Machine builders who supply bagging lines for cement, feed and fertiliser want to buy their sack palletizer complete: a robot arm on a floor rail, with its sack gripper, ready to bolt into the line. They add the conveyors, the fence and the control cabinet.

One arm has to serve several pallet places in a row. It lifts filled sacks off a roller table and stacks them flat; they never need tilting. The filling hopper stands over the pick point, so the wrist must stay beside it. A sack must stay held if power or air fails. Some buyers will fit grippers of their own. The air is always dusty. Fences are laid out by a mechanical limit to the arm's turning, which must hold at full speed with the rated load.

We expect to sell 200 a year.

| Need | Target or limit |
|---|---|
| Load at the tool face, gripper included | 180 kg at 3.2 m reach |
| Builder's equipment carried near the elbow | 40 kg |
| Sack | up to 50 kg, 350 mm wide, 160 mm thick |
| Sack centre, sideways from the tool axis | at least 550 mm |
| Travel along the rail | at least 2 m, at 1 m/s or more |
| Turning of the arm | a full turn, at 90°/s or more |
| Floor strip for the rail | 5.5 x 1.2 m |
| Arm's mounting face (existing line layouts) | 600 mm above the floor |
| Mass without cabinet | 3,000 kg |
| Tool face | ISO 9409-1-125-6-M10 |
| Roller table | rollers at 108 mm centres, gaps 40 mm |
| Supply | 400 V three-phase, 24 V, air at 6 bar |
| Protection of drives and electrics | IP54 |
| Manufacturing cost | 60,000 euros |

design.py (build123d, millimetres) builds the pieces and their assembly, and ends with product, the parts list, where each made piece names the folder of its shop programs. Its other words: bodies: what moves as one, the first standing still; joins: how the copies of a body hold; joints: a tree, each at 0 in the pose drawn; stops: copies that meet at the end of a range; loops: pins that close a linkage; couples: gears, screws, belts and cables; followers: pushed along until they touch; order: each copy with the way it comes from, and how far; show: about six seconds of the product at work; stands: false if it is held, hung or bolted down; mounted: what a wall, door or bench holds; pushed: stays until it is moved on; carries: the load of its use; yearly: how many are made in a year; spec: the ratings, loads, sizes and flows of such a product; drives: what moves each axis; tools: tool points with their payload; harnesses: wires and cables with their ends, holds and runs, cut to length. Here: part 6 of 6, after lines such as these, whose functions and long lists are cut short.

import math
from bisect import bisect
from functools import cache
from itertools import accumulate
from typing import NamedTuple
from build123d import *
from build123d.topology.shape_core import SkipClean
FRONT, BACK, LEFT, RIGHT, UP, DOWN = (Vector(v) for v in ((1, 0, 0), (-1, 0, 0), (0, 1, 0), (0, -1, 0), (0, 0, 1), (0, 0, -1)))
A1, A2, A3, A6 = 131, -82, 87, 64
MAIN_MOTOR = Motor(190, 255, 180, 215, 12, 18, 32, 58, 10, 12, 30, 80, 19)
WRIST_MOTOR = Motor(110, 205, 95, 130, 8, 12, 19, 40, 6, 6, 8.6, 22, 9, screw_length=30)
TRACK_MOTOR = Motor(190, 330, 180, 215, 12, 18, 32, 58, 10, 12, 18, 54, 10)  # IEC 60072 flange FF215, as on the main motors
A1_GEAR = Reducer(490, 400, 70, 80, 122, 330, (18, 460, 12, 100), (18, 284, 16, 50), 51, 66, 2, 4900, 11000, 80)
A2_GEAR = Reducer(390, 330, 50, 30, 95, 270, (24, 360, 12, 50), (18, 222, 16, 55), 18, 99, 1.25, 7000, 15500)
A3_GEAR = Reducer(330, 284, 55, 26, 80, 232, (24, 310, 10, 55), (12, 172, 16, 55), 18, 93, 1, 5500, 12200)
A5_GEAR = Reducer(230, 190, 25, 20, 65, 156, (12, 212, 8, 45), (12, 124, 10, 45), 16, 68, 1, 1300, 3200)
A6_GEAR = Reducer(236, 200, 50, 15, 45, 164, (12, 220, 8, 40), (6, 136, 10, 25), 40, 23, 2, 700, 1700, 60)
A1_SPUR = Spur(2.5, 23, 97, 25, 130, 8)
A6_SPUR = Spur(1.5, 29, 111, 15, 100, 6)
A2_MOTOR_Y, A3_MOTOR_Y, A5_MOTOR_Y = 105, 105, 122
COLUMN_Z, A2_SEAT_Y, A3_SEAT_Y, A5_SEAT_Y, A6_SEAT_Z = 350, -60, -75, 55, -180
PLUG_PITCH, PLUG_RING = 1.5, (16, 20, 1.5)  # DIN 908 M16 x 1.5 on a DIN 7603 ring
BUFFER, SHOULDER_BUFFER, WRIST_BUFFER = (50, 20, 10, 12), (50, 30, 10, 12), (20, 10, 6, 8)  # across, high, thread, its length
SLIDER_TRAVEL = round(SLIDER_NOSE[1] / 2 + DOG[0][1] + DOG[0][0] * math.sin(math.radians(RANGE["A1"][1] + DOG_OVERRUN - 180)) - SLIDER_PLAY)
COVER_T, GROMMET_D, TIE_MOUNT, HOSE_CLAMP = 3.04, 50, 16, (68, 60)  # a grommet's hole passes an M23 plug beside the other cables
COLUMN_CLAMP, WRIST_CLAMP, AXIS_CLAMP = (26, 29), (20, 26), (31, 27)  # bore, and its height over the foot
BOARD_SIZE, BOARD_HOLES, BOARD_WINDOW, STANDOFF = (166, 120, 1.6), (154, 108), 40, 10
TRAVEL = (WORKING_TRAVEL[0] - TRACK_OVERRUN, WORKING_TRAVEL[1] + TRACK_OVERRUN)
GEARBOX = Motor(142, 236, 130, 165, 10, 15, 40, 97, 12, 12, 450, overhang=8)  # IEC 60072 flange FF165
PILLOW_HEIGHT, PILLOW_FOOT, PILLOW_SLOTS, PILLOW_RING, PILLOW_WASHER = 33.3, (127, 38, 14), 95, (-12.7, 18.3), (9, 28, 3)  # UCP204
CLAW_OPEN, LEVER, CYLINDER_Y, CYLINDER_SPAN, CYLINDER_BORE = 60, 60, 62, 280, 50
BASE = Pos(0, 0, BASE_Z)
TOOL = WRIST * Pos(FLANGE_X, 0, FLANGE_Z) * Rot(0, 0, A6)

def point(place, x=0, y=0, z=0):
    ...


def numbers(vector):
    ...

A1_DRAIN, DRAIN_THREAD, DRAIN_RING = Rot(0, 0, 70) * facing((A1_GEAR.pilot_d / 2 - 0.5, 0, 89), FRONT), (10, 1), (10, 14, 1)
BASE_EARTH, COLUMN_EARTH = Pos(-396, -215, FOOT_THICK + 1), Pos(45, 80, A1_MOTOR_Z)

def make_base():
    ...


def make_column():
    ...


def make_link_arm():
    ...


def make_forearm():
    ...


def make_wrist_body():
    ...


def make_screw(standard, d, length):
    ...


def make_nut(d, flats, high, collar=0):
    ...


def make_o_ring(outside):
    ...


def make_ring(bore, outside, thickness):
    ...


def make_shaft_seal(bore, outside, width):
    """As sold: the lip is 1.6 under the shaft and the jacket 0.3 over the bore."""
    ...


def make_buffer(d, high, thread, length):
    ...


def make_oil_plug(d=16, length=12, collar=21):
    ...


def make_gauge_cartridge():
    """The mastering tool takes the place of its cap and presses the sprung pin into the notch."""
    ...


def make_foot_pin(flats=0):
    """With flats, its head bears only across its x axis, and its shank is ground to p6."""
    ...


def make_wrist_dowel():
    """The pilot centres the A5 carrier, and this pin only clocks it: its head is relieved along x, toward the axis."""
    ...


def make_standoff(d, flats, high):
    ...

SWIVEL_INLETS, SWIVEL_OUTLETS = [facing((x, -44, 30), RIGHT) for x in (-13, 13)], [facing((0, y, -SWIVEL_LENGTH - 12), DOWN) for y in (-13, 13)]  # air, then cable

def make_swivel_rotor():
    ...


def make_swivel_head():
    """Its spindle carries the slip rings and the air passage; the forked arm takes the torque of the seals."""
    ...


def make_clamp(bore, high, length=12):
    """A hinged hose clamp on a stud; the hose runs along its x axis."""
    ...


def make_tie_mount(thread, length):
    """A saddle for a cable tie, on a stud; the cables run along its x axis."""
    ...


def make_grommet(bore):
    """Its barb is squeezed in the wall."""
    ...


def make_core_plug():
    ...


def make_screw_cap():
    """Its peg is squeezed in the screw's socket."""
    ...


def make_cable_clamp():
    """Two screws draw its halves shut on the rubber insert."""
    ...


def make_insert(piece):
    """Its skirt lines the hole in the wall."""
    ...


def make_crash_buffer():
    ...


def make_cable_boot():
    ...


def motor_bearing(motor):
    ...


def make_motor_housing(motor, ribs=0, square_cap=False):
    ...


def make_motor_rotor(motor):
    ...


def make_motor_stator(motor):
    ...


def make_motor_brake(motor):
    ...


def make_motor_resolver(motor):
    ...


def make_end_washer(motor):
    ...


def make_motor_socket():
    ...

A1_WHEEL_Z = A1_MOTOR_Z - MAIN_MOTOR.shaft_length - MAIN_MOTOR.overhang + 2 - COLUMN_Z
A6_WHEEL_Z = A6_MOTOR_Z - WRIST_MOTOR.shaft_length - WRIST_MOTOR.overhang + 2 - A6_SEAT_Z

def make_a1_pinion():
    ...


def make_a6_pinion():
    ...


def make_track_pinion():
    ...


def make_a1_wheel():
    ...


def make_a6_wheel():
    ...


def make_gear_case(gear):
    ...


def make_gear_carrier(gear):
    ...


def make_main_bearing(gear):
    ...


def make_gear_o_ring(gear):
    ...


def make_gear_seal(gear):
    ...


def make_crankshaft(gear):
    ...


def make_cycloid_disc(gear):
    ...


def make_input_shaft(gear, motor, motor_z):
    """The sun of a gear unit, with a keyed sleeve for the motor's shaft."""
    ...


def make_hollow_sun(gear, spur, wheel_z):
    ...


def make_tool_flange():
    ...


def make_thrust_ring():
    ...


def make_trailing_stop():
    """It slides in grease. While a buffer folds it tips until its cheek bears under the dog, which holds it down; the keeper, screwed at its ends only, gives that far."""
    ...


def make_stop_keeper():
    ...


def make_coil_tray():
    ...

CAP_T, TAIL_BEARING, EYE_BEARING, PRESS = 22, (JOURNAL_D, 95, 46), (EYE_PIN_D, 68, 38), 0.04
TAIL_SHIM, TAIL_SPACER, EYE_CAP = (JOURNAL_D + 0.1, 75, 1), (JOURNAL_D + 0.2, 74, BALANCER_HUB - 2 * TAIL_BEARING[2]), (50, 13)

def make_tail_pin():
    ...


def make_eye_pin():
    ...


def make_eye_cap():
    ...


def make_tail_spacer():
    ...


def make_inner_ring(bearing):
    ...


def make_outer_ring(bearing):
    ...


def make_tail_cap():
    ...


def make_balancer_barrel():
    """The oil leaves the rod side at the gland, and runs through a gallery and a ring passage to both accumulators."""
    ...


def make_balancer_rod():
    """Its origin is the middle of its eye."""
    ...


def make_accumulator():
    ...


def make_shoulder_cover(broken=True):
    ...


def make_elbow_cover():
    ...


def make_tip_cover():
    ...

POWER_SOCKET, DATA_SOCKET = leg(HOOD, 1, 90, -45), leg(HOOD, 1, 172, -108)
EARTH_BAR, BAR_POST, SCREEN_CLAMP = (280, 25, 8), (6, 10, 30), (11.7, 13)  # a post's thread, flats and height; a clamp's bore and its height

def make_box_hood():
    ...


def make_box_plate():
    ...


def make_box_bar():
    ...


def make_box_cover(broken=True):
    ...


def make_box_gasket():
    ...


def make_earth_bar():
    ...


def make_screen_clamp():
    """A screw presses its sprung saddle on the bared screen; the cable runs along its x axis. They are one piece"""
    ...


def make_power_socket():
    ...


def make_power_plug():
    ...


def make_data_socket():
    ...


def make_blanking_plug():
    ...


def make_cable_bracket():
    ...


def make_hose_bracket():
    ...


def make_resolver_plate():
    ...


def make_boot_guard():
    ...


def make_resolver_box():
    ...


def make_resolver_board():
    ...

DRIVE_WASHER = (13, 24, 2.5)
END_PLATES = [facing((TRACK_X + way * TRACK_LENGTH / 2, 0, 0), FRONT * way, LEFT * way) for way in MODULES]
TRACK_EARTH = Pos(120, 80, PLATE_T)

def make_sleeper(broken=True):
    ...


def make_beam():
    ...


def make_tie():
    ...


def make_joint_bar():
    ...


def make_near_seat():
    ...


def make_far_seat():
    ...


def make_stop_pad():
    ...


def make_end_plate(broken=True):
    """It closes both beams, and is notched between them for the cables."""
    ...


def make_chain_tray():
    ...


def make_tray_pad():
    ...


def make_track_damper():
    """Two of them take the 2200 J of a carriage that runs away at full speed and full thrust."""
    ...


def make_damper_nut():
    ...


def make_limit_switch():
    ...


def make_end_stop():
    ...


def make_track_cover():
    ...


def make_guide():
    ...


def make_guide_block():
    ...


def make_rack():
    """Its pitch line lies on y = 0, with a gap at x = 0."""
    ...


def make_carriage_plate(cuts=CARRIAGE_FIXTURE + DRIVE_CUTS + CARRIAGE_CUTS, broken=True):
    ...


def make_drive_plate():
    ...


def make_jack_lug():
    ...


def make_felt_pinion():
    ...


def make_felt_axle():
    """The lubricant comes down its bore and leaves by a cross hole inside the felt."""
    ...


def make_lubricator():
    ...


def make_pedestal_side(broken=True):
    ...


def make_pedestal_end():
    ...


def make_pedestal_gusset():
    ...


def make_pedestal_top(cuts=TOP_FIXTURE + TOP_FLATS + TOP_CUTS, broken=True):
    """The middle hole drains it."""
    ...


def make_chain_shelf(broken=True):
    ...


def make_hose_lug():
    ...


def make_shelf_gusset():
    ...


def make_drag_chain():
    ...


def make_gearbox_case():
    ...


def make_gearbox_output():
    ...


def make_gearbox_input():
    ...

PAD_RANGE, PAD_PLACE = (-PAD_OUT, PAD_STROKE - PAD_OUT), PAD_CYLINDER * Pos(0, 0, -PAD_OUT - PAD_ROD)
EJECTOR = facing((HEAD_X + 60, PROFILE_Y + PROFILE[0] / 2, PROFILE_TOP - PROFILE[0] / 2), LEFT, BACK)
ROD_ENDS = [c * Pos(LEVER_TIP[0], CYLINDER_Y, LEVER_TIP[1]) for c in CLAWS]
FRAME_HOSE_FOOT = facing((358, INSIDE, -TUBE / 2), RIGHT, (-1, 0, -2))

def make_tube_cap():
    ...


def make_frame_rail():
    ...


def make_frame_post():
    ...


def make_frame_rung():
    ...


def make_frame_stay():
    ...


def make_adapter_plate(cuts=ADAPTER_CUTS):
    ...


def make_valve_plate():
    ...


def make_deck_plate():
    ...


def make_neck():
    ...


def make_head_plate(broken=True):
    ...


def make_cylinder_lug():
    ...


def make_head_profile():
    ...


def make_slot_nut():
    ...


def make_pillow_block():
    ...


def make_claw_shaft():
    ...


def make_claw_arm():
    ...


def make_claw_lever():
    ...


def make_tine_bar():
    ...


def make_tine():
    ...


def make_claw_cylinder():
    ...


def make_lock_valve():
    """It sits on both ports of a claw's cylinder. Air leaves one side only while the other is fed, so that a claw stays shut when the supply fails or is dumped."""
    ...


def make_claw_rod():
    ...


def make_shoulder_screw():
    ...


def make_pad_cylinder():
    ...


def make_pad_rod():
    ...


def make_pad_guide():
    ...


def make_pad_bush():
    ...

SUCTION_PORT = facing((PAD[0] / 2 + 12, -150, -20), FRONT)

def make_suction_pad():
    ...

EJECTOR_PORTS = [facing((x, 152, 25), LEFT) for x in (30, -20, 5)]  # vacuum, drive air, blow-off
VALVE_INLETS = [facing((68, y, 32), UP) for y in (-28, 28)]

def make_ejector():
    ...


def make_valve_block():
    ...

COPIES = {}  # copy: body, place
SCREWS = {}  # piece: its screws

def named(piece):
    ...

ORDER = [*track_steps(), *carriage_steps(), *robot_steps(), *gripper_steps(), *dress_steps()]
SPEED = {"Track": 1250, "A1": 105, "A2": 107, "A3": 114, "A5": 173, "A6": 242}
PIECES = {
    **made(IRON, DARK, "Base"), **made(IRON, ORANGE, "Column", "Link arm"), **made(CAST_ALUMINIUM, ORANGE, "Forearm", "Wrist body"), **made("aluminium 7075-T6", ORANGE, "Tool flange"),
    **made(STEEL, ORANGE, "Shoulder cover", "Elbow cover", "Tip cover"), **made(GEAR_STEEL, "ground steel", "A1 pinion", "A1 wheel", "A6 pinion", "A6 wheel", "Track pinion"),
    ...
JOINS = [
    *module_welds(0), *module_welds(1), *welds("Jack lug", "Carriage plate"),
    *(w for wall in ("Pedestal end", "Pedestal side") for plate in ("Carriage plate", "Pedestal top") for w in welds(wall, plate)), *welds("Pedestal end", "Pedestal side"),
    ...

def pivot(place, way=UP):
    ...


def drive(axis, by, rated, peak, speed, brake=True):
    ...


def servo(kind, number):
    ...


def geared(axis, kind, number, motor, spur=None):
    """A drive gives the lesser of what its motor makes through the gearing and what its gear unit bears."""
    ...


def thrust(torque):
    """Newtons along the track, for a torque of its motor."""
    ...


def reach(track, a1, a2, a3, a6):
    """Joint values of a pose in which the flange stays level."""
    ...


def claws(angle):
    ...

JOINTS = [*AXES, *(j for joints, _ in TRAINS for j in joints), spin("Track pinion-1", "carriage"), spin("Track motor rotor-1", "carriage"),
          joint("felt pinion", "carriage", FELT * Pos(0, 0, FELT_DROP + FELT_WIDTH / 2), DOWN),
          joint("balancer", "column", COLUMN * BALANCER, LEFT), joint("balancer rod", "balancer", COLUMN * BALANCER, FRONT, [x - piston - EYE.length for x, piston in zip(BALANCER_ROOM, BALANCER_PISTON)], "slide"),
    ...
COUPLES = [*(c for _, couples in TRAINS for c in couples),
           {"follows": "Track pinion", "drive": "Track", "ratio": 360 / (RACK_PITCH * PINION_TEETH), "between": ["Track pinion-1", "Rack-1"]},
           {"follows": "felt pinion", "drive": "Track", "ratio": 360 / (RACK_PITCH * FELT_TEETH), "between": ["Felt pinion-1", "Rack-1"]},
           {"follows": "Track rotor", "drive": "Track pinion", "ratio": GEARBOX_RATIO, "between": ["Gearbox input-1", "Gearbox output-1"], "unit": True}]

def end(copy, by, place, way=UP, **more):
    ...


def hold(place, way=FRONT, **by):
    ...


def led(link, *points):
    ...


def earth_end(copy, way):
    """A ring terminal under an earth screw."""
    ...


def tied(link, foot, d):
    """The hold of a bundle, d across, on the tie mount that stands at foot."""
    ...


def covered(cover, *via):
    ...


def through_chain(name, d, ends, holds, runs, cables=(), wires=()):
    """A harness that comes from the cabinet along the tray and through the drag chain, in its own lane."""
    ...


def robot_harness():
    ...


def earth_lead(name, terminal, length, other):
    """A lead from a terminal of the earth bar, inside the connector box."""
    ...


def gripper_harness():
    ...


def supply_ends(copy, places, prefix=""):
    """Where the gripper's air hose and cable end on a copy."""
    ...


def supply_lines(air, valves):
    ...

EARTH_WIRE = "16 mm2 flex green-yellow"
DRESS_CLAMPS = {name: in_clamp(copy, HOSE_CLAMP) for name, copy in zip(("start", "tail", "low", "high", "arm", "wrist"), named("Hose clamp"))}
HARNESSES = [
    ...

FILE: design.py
    through_chain("Dress pack", 19, supply_ends("Swivel head-1", SWIVEL_INLETS), DRESS_CLAMPS,
                  [["moving", 188, [-845, -26, 628], "start"],
                   covered("conduit 52", "start", 2100, *led("base", (-600, 15, 290), (-480, -80, 390), (-400, -320, 300), (-260, -570, 290), (30, -720, 420), (290, -620, 590)), "tail",
                           1450, *led("column", (-340, -320, 750), (100, -470, 800)), "low", 487, "high",
                           1150, *led("forearm", (80, -400, -130), (170, -420, 90), (340, -340, 190), (540, -220, 110)), "arm",
                           1370, *led("forearm", (840, -250, 0), (950, -460, -40), (1120, -640, -30), (1330, -620, 40), (1440, -430, 65)), "wrist"),
                   ["wrist", 200, "air"], ["wrist", 155, "valves"]], supply_lines("cabinet", "cabinet")),
    {"name": "Tool supply", "ends": {**supply_ends("Swivel rotor-1", SWIVEL_OUTLETS, "swivel_"), **supply_ends("Valve block-1", VALVE_INLETS)},
     "holds": {"pair": hold(TOOL * Pos(25, 5, -160), (1, 0.2, -2)), "frame": tied("tool", FRAME_HOSE_FOOT, 20)},
     "runs": [["swivel_air", 138, "pair"], ["swivel_valves", 96, "pair"], covered("braid", "pair", 480, *led("tool", (130, 30, -230), (260, 50, -165)), "frame"),
              ["frame", 405, *led("tool", (470, -10, 150)), "air"], ["frame", 375, *led("tool", (470, 40, 160)), "valves"]],
     "cables": supply_lines("swivel_air", "swivel_valves")},
    through_chain("Earth", 7.3, {"base": end("Earth screw-3", "ring M8", BASE * BASE_EARTH * Pos(0, 0, 1.5), BACK, row=numbers(UP))}, {}, [["moving", 500, [-650, -200, 612], "base"]], wires=[["PE", "cabinet.1", "base.1", EARTH_WIRE]]),
    {"name": "Track earth", "ends": {"cabinet": {"by": "open", "at": numbers(point(END_PLATES[0] * TRACK_EARTH, -130, -40, 30)), "out": numbers(LEFT)},
                                     "track": end("Earth screw-1", "ring M8", END_PLATES[0] * TRACK_EARTH, BACK, row=numbers(FRONT))},
     "runs": [["cabinet", 135, "track"]], "wires": [["PE", "cabinet.1", "track.1", EARTH_WIRE]]},
    robot_harness(), earth_lead("Socket earth", 8, 330, end("Power socket-1", "ferrule", BASE * POWER_SOCKET * Pos(-48, 0, -12), DOWN)), earth_lead("Box earth", 9, 190, earth_end("Earth screw-2", RIGHT)),
    gripper_harness(),

    {"name": "Vacuum", "ends": {"ejector": end("Ejector-1", "fitting", TOOL * EJECTOR * EJECTOR_PORTS[0]), "pad": end("Suction pad-1", "fitting", COPIES["Suction pad-1"][1] * SUCTION_PORT)},
     "runs": [["ejector", 800, *led("tool", (610, 200, -230), (490, 235, -420), (425, 185, -600)), "pad"]], "cables": [{"kind": "black PU hose 16x12", "d": 16, "from": "ejector", "to": "pad"}]},
]


def copies(piece, shape=None):
    """A piece at all its places. Screws take their shape from their sizes."""
    if shape is None:
        shape = make_screw(SCREWS[piece].standard, SCREWS[piece].d, SCREWS[piece].length)
    return [COPIES[name][1] * shape for name in named(piece)]


if __name__ == "__main__":
    assembly = Compound(children=[
        *copies("Sleeper", make_sleeper()),  # Sleeper
        *copies("Beam", make_beam()),  # Beam
        *copies("Tie", make_tie()),  # Tie
        *copies("Joint bar", make_joint_bar()),  # Joint bar
        *copies("Joint bolt"),  # Joint bolt
        *copies("Joint nut", make_nut(16, 24, 14.8)),  # Joint nut
        *copies("Far seat", make_far_seat()),  # Far seat
        *copies("Near seat", make_near_seat()),  # Near seat
        *copies("Stop pad", make_stop_pad()),  # Stop pad
        *copies("Chain tray", make_chain_tray()),  # Chain tray
        *copies("Tray pad", make_tray_pad()),  # Tray pad
        *copies("Tray screw"),  # Tray screw
        *copies("End plate", make_end_plate()),  # End plate
        *copies("Guide", make_guide()),  # Guide
        *copies("Guide block", make_guide_block()),  # Guide block
        *copies("Rack", make_rack()),  # Rack
        *copies("End stop", make_end_stop()),  # End stop
        *copies("Track damper", make_track_damper()),  # Track damper
        *copies("Damper nut", make_damper_nut()),  # Damper nut
        *copies("Limit switch", make_limit_switch()),  # Limit switch
        *copies("Drag chain", make_drag_chain()),  # Drag chain
        *copies("Track cover", make_track_cover()),  # Track cover
        *copies("Carriage plate", make_carriage_plate()),  # Carriage plate
        *copies("Pedestal end", make_pedestal_end()),  # Pedestal end
        *copies("Pedestal side", make_pedestal_side()),  # Pedestal side
        *copies("Pedestal gusset", make_pedestal_gusset()),  # Pedestal gusset
        *copies("Pedestal top", make_pedestal_top()),  # Pedestal top
        *copies("Shelf gusset", make_shelf_gusset()),  # Shelf gusset
        *copies("Chain shelf", make_chain_shelf()),  # Chain shelf
        *copies("Hose lug", make_hose_lug()),  # Hose lug
        *copies("Drive plate", make_drive_plate()),  # Drive plate
        *copies("Drive bolt"),  # Drive bolt
        *copies("Drive washer", make_ring(*DRIVE_WASHER)),  # Drive washer
        *copies("Jack lug", make_jack_lug()),  # Jack lug
        *copies("Jack screw"),  # Jack screw
        *copies("Jack nut", make_nut(10, 16, 5)),  # Jack nut
        *copies("Felt axle", make_felt_axle()),  # Felt axle
        *copies("Felt pinion", make_felt_pinion()),  # Felt pinion
        *copies("Lubricator", make_lubricator()),  # Lubricator
        *copies("Gearbox case", make_gearbox_case()),  # Gearbox case
        *copies("Gearbox output", make_gearbox_output()),  # Gearbox output
        *copies("Gearbox input", make_gearbox_input()),  # Gearbox input
        *copies("Base", make_base()),  # Base
        *copies("Trailing stop", make_trailing_stop()),  # Trailing stop
        *copies("Stop keeper", make_stop_keeper()),  # Stop keeper
        *copies("Keeper screw"),  # Keeper screw
        *copies("Crash buffer", make_crash_buffer()),  # Crash buffer
        *copies("Coil tray", make_coil_tray()),  # Coil tray
        *copies("Coil tray screw"),  # Coil tray screw
        *copies("Column", make_column()),  # Column
        *copies("Link arm", make_link_arm()),  # Link arm
        *copies("Forearm", make_forearm()),  # Forearm
        *copies("Wrist body", make_wrist_body()),  # Wrist body
        *copies("Tool flange", make_tool_flange()),  # Tool flange
        *copies("Shoulder cover", make_shoulder_cover()),  # Shoulder cover
        *copies("Elbow cover", make_elbow_cover()),  # Elbow cover
        *copies("Tip cover", make_tip_cover()),  # Tip cover
        *copies("Track motor housing", make_motor_housing(TRACK_MOTOR, ribs=7)),  # Track motor housing
        *copies("Track motor stator", make_motor_stator(TRACK_MOTOR)),  # Track motor stator
        *copies("Track motor rotor", make_motor_rotor(TRACK_MOTOR)),  # Track motor rotor
        *copies("Track motor brake", make_motor_brake(TRACK_MOTOR)),  # Track motor brake
        *copies("Track motor resolver", make_motor_resolver(TRACK_MOTOR)),  # Track motor resolver
        *copies("Track motor bearing", make_ring(*motor_bearing(TRACK_MOTOR))),  # Track motor bearing
        *copies("Main motor housing", make_motor_housing(MAIN_MOTOR)),  # Main motor housing
        *copies("Main motor stator", make_motor_stator(MAIN_MOTOR)),  # Main motor stator
        *copies("Main motor rotor", make_motor_rotor(MAIN_MOTOR)),  # Main motor rotor
        *copies("Main motor brake", make_motor_brake(MAIN_MOTOR)),  # Main motor brake
        *copies("Main motor resolver", make_motor_resolver(MAIN_MOTOR)),  # Main motor resolver
        *copies("Main motor bearing", make_ring(*motor_bearing(MAIN_MOTOR))),  # Main motor bearing
        *copies("Wrist motor housing", make_motor_housing(WRIST_MOTOR, square_cap=True)),  # Wrist motor housing
        *copies("Wrist motor stator", make_motor_stator(WRIST_MOTOR)),  # Wrist motor stator
        *copies("Wrist motor rotor", make_motor_rotor(WRIST_MOTOR)),  # Wrist motor rotor
        *copies("Wrist motor brake", make_motor_brake(WRIST_MOTOR)),  # Wrist motor brake
        *copies("Wrist motor resolver", make_motor_resolver(WRIST_MOTOR)),  # Wrist motor resolver
        *copies("Wrist motor bearing", make_ring(*motor_bearing(WRIST_MOTOR))),  # Wrist motor bearing
        *copies("Main motor O-ring", make_o_ring(MAIN_MOTOR.spigot)),  # Main motor O-ring
        *copies("Wrist motor O-ring", make_o_ring(WRIST_MOTOR.spigot)),  # Wrist motor O-ring
        *copies("Track motor socket", make_motor_socket()),  # Track motor socket
        *copies("Main motor socket", make_motor_socket()),  # Main motor socket
        *copies("Wrist motor socket", make_motor_socket()),  # Wrist motor socket
        *copies("A1 gear case", make_gear_case(A1_GEAR)),  # A1 gear case
        *copies("A1 gear carrier", make_gear_carrier(A1_GEAR)),  # A1 gear carrier
        *copies("A1 main bearing", make_main_bearing(A1_GEAR)),  # A1 main bearing
        *copies("A1 gear seal", make_gear_seal(A1_GEAR)),  # A1 gear seal
        *copies("A1 crankshaft", make_crankshaft(A1_GEAR)),  # A1 crankshaft
        *copies("A1 cycloid disc", make_cycloid_disc(A1_GEAR)),  # A1 cycloid disc
        *copies("A1 gear O-ring", make_gear_o_ring(A1_GEAR)),  # A1 gear O-ring
        *copies("A1 gear sun", make_hollow_sun(A1_GEAR, A1_SPUR, A1_WHEEL_Z)),  # A1 gear sun
        *copies("A1 wheel", make_a1_wheel()),  # A1 wheel
        *copies("A1 wheel screw"),  # A1 wheel screw
        *copies("A1 case screw"),  # A1 case screw
        *copies("A1 output screw"),  # A1 output screw
        *copies("A2 gear case", make_gear_case(A2_GEAR)),  # A2 gear case
        *copies("A2 gear carrier", make_gear_carrier(A2_GEAR)),  # A2 gear carrier
        *copies("A2 main bearing", make_main_bearing(A2_GEAR)),  # A2 main bearing
        *copies("A2 gear seal", make_gear_seal(A2_GEAR)),  # A2 gear seal
        *copies("A2 crankshaft", make_crankshaft(A2_GEAR)),  # A2 crankshaft
        *copies("A2 cycloid disc", make_cycloid_disc(A2_GEAR)),  # A2 cycloid disc
        *copies("A2 gear O-ring", make_gear_o_ring(A2_GEAR)),  # A2 gear O-ring
        *copies("A2 gear sun", make_input_shaft(A2_GEAR, MAIN_MOTOR, A2_SEAT_Y - A2_MOTOR_Y)),  # A2 gear sun
        *copies("A2 case screw"),  # A2 case screw
        *copies("A2 output screw"),  # A2 output screw
        *copies("A3 gear case", make_gear_case(A3_GEAR)),  # A3 gear case
        *copies("A3 gear carrier", make_gear_carrier(A3_GEAR)),  # A3 gear carrier
        *copies("A3 main bearing", make_main_bearing(A3_GEAR)),  # A3 main bearing
        *copies("A3 gear seal", make_gear_seal(A3_GEAR)),  # A3 gear seal
        *copies("A3 crankshaft", make_crankshaft(A3_GEAR)),  # A3 crankshaft
        *copies("A3 cycloid disc", make_cycloid_disc(A3_GEAR)),  # A3 cycloid disc
        *copies("A3 gear O-ring", make_gear_o_ring(A3_GEAR)),  # A3 gear O-ring
        *copies("A3 gear sun", make_input_shaft(A3_GEAR, MAIN_MOTOR, A3_SEAT_Y - A3_MOTOR_Y)),  # A3 gear sun
        *copies("A3 case screw"),  # A3 case screw
        *copies("A3 output screw"),  # A3 output screw
        *copies("A5 gear case", make_gear_case(A5_GEAR)),  # A5 gear case
        *copies("A5 gear carrier", make_gear_carrier(A5_GEAR)),  # A5 gear carrier
        *copies("A5 main bearing", make_main_bearing(A5_GEAR)),  # A5 main bearing
        *copies("A5 gear seal", make_gear_seal(A5_GEAR)),  # A5 gear seal
        *copies("A5 crankshaft", make_crankshaft(A5_GEAR)),  # A5 crankshaft
        *copies("A5 cycloid disc", make_cycloid_disc(A5_GEAR)),  # A5 cycloid disc
        *copies("A5 gear O-ring", make_gear_o_ring(A5_GEAR)),  # A5 gear O-ring
        *copies("A5 gear sun", make_input_shaft(A5_GEAR, WRIST_MOTOR, A5_SEAT_Y - A5_MOTOR_Y)),  # A5 gear sun
        *copies("A5 case screw"),  # A5 case screw
        *copies("A5 output screw"),  # A5 output screw
        *copies("Thrust ring", make_thrust_ring()),  # Thrust ring
        *copies("Wrist dowel", make_wrist_dowel()),  # Wrist dowel
        *copies("A6 gear case", make_gear_case(A6_GEAR)),  # A6 gear case
        *copies("A6 gear carrier", make_gear_carrier(A6_GEAR)),  # A6 gear carrier
        *copies("A6 main bearing", make_main_bearing(A6_GEAR)),  # A6 main bearing
        *copies("A6 gear seal", make_gear_seal(A6_GEAR)),  # A6 gear seal
        *copies("A6 crankshaft", make_crankshaft(A6_GEAR)),  # A6 crankshaft
        *copies("A6 cycloid disc", make_cycloid_disc(A6_GEAR)),  # A6 cycloid disc
        *copies("A6 gear O-ring", make_gear_o_ring(A6_GEAR)),  # A6 gear O-ring
        *copies("A6 gear sun", make_hollow_sun(A6_GEAR, A6_SPUR, A6_WHEEL_Z)),  # A6 gear sun
        *copies("A6 wheel", make_a6_wheel()),  # A6 wheel
        *copies("A6 wheel screw"),  # A6 wheel screw
        *copies("A6 case screw"),  # A6 case screw
        *copies("A6 output screw"),  # A6 output screw
        *copies("Track pinion", make_track_pinion()),  # Track pinion
        *copies("Track pinion washer", make_end_washer(GEARBOX)),  # Track pinion washer
        *copies("Track pinion screw"),  # Track pinion screw
        *copies("A1 pinion", make_a1_pinion()),  # A1 pinion
        *copies("A1 pinion washer", make_end_washer(MAIN_MOTOR)),  # A1 pinion washer
        *copies("A1 pinion screw"),  # A1 pinion screw
        *copies("A6 pinion", make_a6_pinion()),  # A6 pinion
        *copies("A6 pinion washer", make_end_washer(WRIST_MOTOR)),  # A6 pinion washer
        *copies("A6 pinion screw"),  # A6 pinion screw
        *copies("A1 tube seal", make_shaft_seal(90, 110, 12)),  # A1 tube seal
        *copies("A6 tube seal", make_shaft_seal(70, 90, 10)),  # A6 tube seal
        *copies("Buffer", make_buffer(*BUFFER)),  # Buffer
        *copies("Shoulder buffer", make_buffer(*SHOULDER_BUFFER)),  # Shoulder buffer
        *copies("Wrist buffer", make_buffer(*WRIST_BUFFER)),  # Wrist buffer
        *copies("Gauge cartridge", make_gauge_cartridge()),  # Gauge cartridge
        *copies("Swivel rotor", make_swivel_rotor()),  # Swivel rotor
        *copies("Swivel head", make_swivel_head()),  # Swivel head
        *copies("Small grommet", make_grommet(20)),  # Small grommet
        *copies("Cable clamp", make_cable_clamp()),  # Cable clamp
        *copies("Base insert", make_insert("Base insert")),  # Base insert
        *copies("Arm insert", make_insert("Arm insert")),  # Arm insert
        *copies("Wrist insert", make_insert("Wrist insert")),  # Wrist insert
        *copies("Outlet insert", make_insert("Outlet insert")),  # Outlet insert
        *copies("Clamp screw"),  # Clamp screw
        *copies("Long clamp screw"),  # Long clamp screw
        *copies("Axis clamp", make_clamp(*AXIS_CLAMP)),  # Axis clamp
        *copies("Column clamp", make_clamp(*COLUMN_CLAMP)),  # Column clamp
        *copies("Wrist clamp", make_clamp(*WRIST_CLAMP)),  # Wrist clamp
        *copies("Clamp nut", make_nut(8, 13, 6.8)),  # Clamp nut
        *copies("Cable boot", make_cable_boot()),  # Cable boot
        *copies("Cable bracket", make_cable_bracket()),  # Cable bracket
        *copies("Bracket screw"),  # Bracket screw
        *copies("Tail bearing", make_outer_ring(TAIL_BEARING)),  # Tail bearing
        *copies("Tail inner ring", make_inner_ring(TAIL_BEARING)),  # Tail inner ring
        *copies("Tail spacer", make_tail_spacer()),  # Tail spacer
        *copies("Tail shim", make_ring(*TAIL_SHIM)),  # Tail shim
        *copies("Eye bearing", make_outer_ring(EYE_BEARING)),  # Eye bearing
        *copies("Eye inner ring", make_inner_ring(EYE_BEARING)),  # Eye inner ring
        *copies("Hose clamp", make_clamp(*HOSE_CLAMP)),  # Hose clamp
        *copies("Hose bracket", make_hose_bracket()),  # Hose bracket
        *copies("Hose bracket screw"),  # Hose bracket screw
        *copies("Tie mount", make_tie_mount(8, 12)),  # Tie mount
        *copies("Small tie mount", make_tie_mount(4, 6)),  # Small tie mount
        *copies("Foot washer", make_ring(25, 44, 4)),  # Foot washer
        *copies("Foot nut", make_nut(24, 36, 21.5)),  # Foot nut
        *copies("Socket nut", make_nut(4, 7, 3.2, 1.8)),  # Socket nut
        *copies("Pillow washer", make_ring(*PILLOW_WASHER)),  # Pillow washer
        *copies("Plug ring", make_ring(*PLUG_RING)),  # Plug ring
        *copies("Tool dowel", make_ring(0, 10, 20)),  # Tool dowel
        *copies("Oil plug", make_oil_plug()),  # Oil plug
        *copies("Drain plug", make_oil_plug(DRAIN_THREAD[0], 8, 14)),  # Drain plug
        *copies("Drain ring", make_ring(*DRAIN_RING)),  # Drain ring
        *copies("Foot pin", make_foot_pin()),  # Foot pin
        *copies("Flattened pin", make_foot_pin(flats=10)),  # Flattened pin
        *copies("Standoff", make_standoff(3, 5.5, STANDOFF)),  # Standoff
        *copies("Balancer barrel", make_balancer_barrel()),  # Balancer barrel
        *copies("Balancer rod", make_balancer_rod()),  # Balancer rod
        *copies("Accumulator", make_accumulator()),  # Accumulator
        *copies("Tail pin", make_tail_pin()),  # Tail pin
        *copies("Tail cap", make_tail_cap()),  # Tail cap
        *copies("Eye pin", make_eye_pin()),  # Eye pin
        *copies("Eye cap", make_eye_cap()),  # Eye cap
        *copies("Eye screw"),  # Eye screw
        *copies("Box plate", make_box_plate()),  # Box plate
        *copies("Box hood", make_box_hood()),  # Box hood
        *copies("Box bar", make_box_bar()),  # Box bar
        *copies("Box gasket", make_box_gasket()),  # Box gasket
        *copies("Box cover", make_box_cover()),  # Box cover
        *copies("Earth bar", make_earth_bar()),  # Earth bar
        *copies("Bar post", make_standoff(*BAR_POST)),  # Bar post
        *copies("Bar screw"),  # Bar screw
        *copies("Terminal screw"),  # Terminal screw
        *copies("Screen clamp", make_screen_clamp()),  # Screen clamp
        *copies("Power socket", make_power_socket()),  # Power socket
        *copies("Power plug", make_power_plug()),  # Power plug
        *copies("Data socket", make_data_socket()),  # Data socket
        *copies("Blanking plug", make_blanking_plug()),  # Blanking plug
        *copies("Core plug", make_core_plug()),  # Core plug
        *copies("Screw cap", make_screw_cap()),  # Screw cap
        *copies("Tube cap", make_tube_cap()),  # Tube cap
        *copies("Boot guard", make_boot_guard()),  # Boot guard
        *copies("Boot guard screw"),  # Boot guard screw
        *copies("Resolver plate", make_resolver_plate()),  # Resolver plate
        *copies("Resolver box", make_resolver_box()),  # Resolver box
        *copies("Resolver board", make_resolver_board()),  # Resolver board
        *copies("Frame rail", make_frame_rail()),  # Frame rail
        *copies("Frame rung", make_frame_rung()),  # Frame rung
        *copies("Frame post", make_frame_post()),  # Frame post
        *copies("Frame stay", make_frame_stay()),  # Frame stay
        *copies("Adapter plate", make_adapter_plate()),  # Adapter plate
        *copies("Valve plate", make_valve_plate()),  # Valve plate
        *copies("Deck plate", make_deck_plate()),  # Deck plate
        *copies("Neck", make_neck()),  # Neck
        *copies("Head plate", make_head_plate()),  # Head plate
        *copies("Cylinder lug", make_cylinder_lug()),  # Cylinder lug
        *copies("Head profile", make_head_profile()),  # Head profile
        *copies("Slot nut", make_slot_nut()),  # Slot nut
        *copies("Pillow block", make_pillow_block()),  # Pillow block
        *copies("Claw shaft", make_claw_shaft()),  # Claw shaft
        *copies("Claw lever", make_claw_lever()),  # Claw lever
        *copies("Claw arm", make_claw_arm()),  # Claw arm
        *copies("Tine bar", make_tine_bar()),  # Tine bar
        *copies("Tine", make_tine()),  # Tine
        *copies("Claw cylinder", make_claw_cylinder()),  # Claw cylinder
        *copies("Lock valve", make_lock_valve()),  # Lock valve
        *copies("Claw rod", make_claw_rod()),  # Claw rod
        *copies("Shoulder screw", make_shoulder_screw()),  # Shoulder screw
        *copies("Pad cylinder", make_pad_cylinder()),  # Pad cylinder
        *copies("Pad rod", make_pad_rod()),  # Pad rod
        *copies("Pad nut", make_nut(16, 24, 8)),  # Pad nut
        *copies("Pad guide", make_pad_guide()),  # Pad guide
        *copies("Pad bush", make_pad_bush()),  # Pad bush
        *copies("Bush screw"),  # Bush screw
        *copies("Suction pad", make_suction_pad()),  # Suction pad
        *copies("Ejector", make_ejector()),  # Ejector
        *copies("Valve block", make_valve_block()),  # Valve block
        *copies("Guide screw"),  # Guide screw
        *copies("Rack screw"),  # Rack screw
        *copies("Stop screw"),  # Stop screw
        *copies("Chain screw"),  # Chain screw
        *copies("Block screw"),  # Block screw
        *copies("Gearbox screw"),  # Gearbox screw
        *copies("Track cover screw"),  # Track cover screw
        *copies("Foot bolt"),  # Foot bolt
        *copies("Motor screw"),  # Motor screw
        *copies("Elbow motor screw"),  # Elbow motor screw
        *copies("Wrist motor screw"),  # Wrist motor screw
        *copies("Tail screw"),  # Tail screw
        *copies("Eye pin screw"),  # Eye pin screw
        *copies("Cover screw"),  # Cover screw
        *copies("Box screw"),  # Box screw
        *copies("Box cover screw"),  # Box cover screw
        *copies("Socket screw"),  # Socket screw
        *copies("Data socket screw"),  # Data socket screw
        *copies("Earth screw"),  # Earth screw
        *copies("Resolver plate screw"),  # Resolver plate screw
        *copies("Resolver box screw"),  # Resolver box screw
        *copies("Board screw"),  # Board screw
        *copies("Tool screw"),  # Tool screw
        *copies("Pad cylinder screw"),  # Pad cylinder screw
        *copies("Head screw"),  # Head screw
        *copies("Pillow screw"),  # Pillow screw
        *copies("Ejector screw"),  # Ejector screw
        *copies("Valve screw"),  # Valve screw
    ])

product = {
    "name": "Five-axis palletizing robot on a floor track, with sack gripper",
    "yearly": 200,
    "pieces": PIECES,
    "bodies": {body: [name for name, (own, _) in COPIES.items() if own == body] for body, _ in COPIES.values()},
    "joins": JOINS,
    "joints": JOINTS,
    "couples": COUPLES,
    "loops": [{"between": ["balancer rod", "link arm"], **pivot(COPIES["Balancer rod-1"][1], LEFT)},
              *({"between": [f"claw rod {k}", f"claw {k}"], **pivot(TOOL * end, LEFT)} for k, end in enumerate(ROD_ENDS, 1))],
    "stops": [*({"joint": "Track", "at": end, "between": ["Carriage plate-1", f"Track damper-{k}"]} for k, end in enumerate(TRAVEL, 1)),
              *({"joint": "pad", "at": end, "between": ["Pad rod-1", "Pad cylinder-1"]} for end in PAD_RANGE),
              *({"joint": "trailing stop", "at": side * SLIDER_TRAVEL, "between": [f"Crash buffer-{k}", "Base-1"]} for k, side in enumerate((-1, 1), 1))],
    "followers": [{"joint": "trailing stop", "between": ["Trailing stop-1", "Column-1"], "pushed": True}],
    "drives": [drive("Track", servo("Track", 1), thrust(TRACK_MOTOR.torque), thrust(TRACK_MOTOR.peak), SPEED["Track"]),
               geared("A1", "Main", 1, MAIN_MOTOR, A1_SPUR), geared("A2", "Main", 2, MAIN_MOTOR), geared("A3", "Main", 3, MAIN_MOTOR),
               geared("A5", "Wrist", 1, WRIST_MOTOR), geared("A6", "Wrist", 2, WRIST_MOTOR, A6_SPUR),
               # A sack of 50 kg opens each claw with 14 N m. Without power the claws' valves stay as they are; without air their lock valves keep the 61 N m. A pulse of blow-off air frees the pad.
               *(drive(f"claw {k}", [f"Claw cylinder-{k}", f"Claw rod-{k}"], 43, 61, 180, False) for k in (1, 2)), drive("pad", ["Pad cylinder-1", "Pad rod-1"], 1170, 1680, 400, False)],
    "tools": [{"on": "Tool flange-1", "at": numbers(TOOL.position), "payload_kg": 180}],
    "carries": [{"on": named("Tine"), "newtons": 500}],
    "order": ORDER,
    "harnesses": HARNESSES,
    "show": [{"move": {**reach(600, 90, -58, 112, 90), **claws(CLAW_OPEN)}, "seconds": 1.4},
             {"move": {"pad": PAD_RANGE[1]}, "seconds": 0.4}, {"move": {"pad": PAD_RANGE[0]}, "seconds": 0.6}, {"move": claws(0), "seconds": 0.4},
             {"move": reach(0, 20, -88, 95, 30), "seconds": 1.2}, {"move": reach(-1100, -75, -48, 100, -105), "seconds": 1.6}, {"move": claws(CLAW_OPEN), "seconds": 0.4},
             {"move": {**reach(-700, -20, -88, 95, -30), **claws(0), "pad": 0}, "seconds": 1}, {"move": reach(0, A1, A2, A3, A6), "seconds": 2.3}],
    "stands": False,
    "mounted": named("Sleeper"),  # by four M24 anchors each, inside a fence; anchors and fence belong to the site
    "spec": {"grams": 2663000, "volts": 400, "mates": [["Tool flange-1", "PCD 125"]]},
}
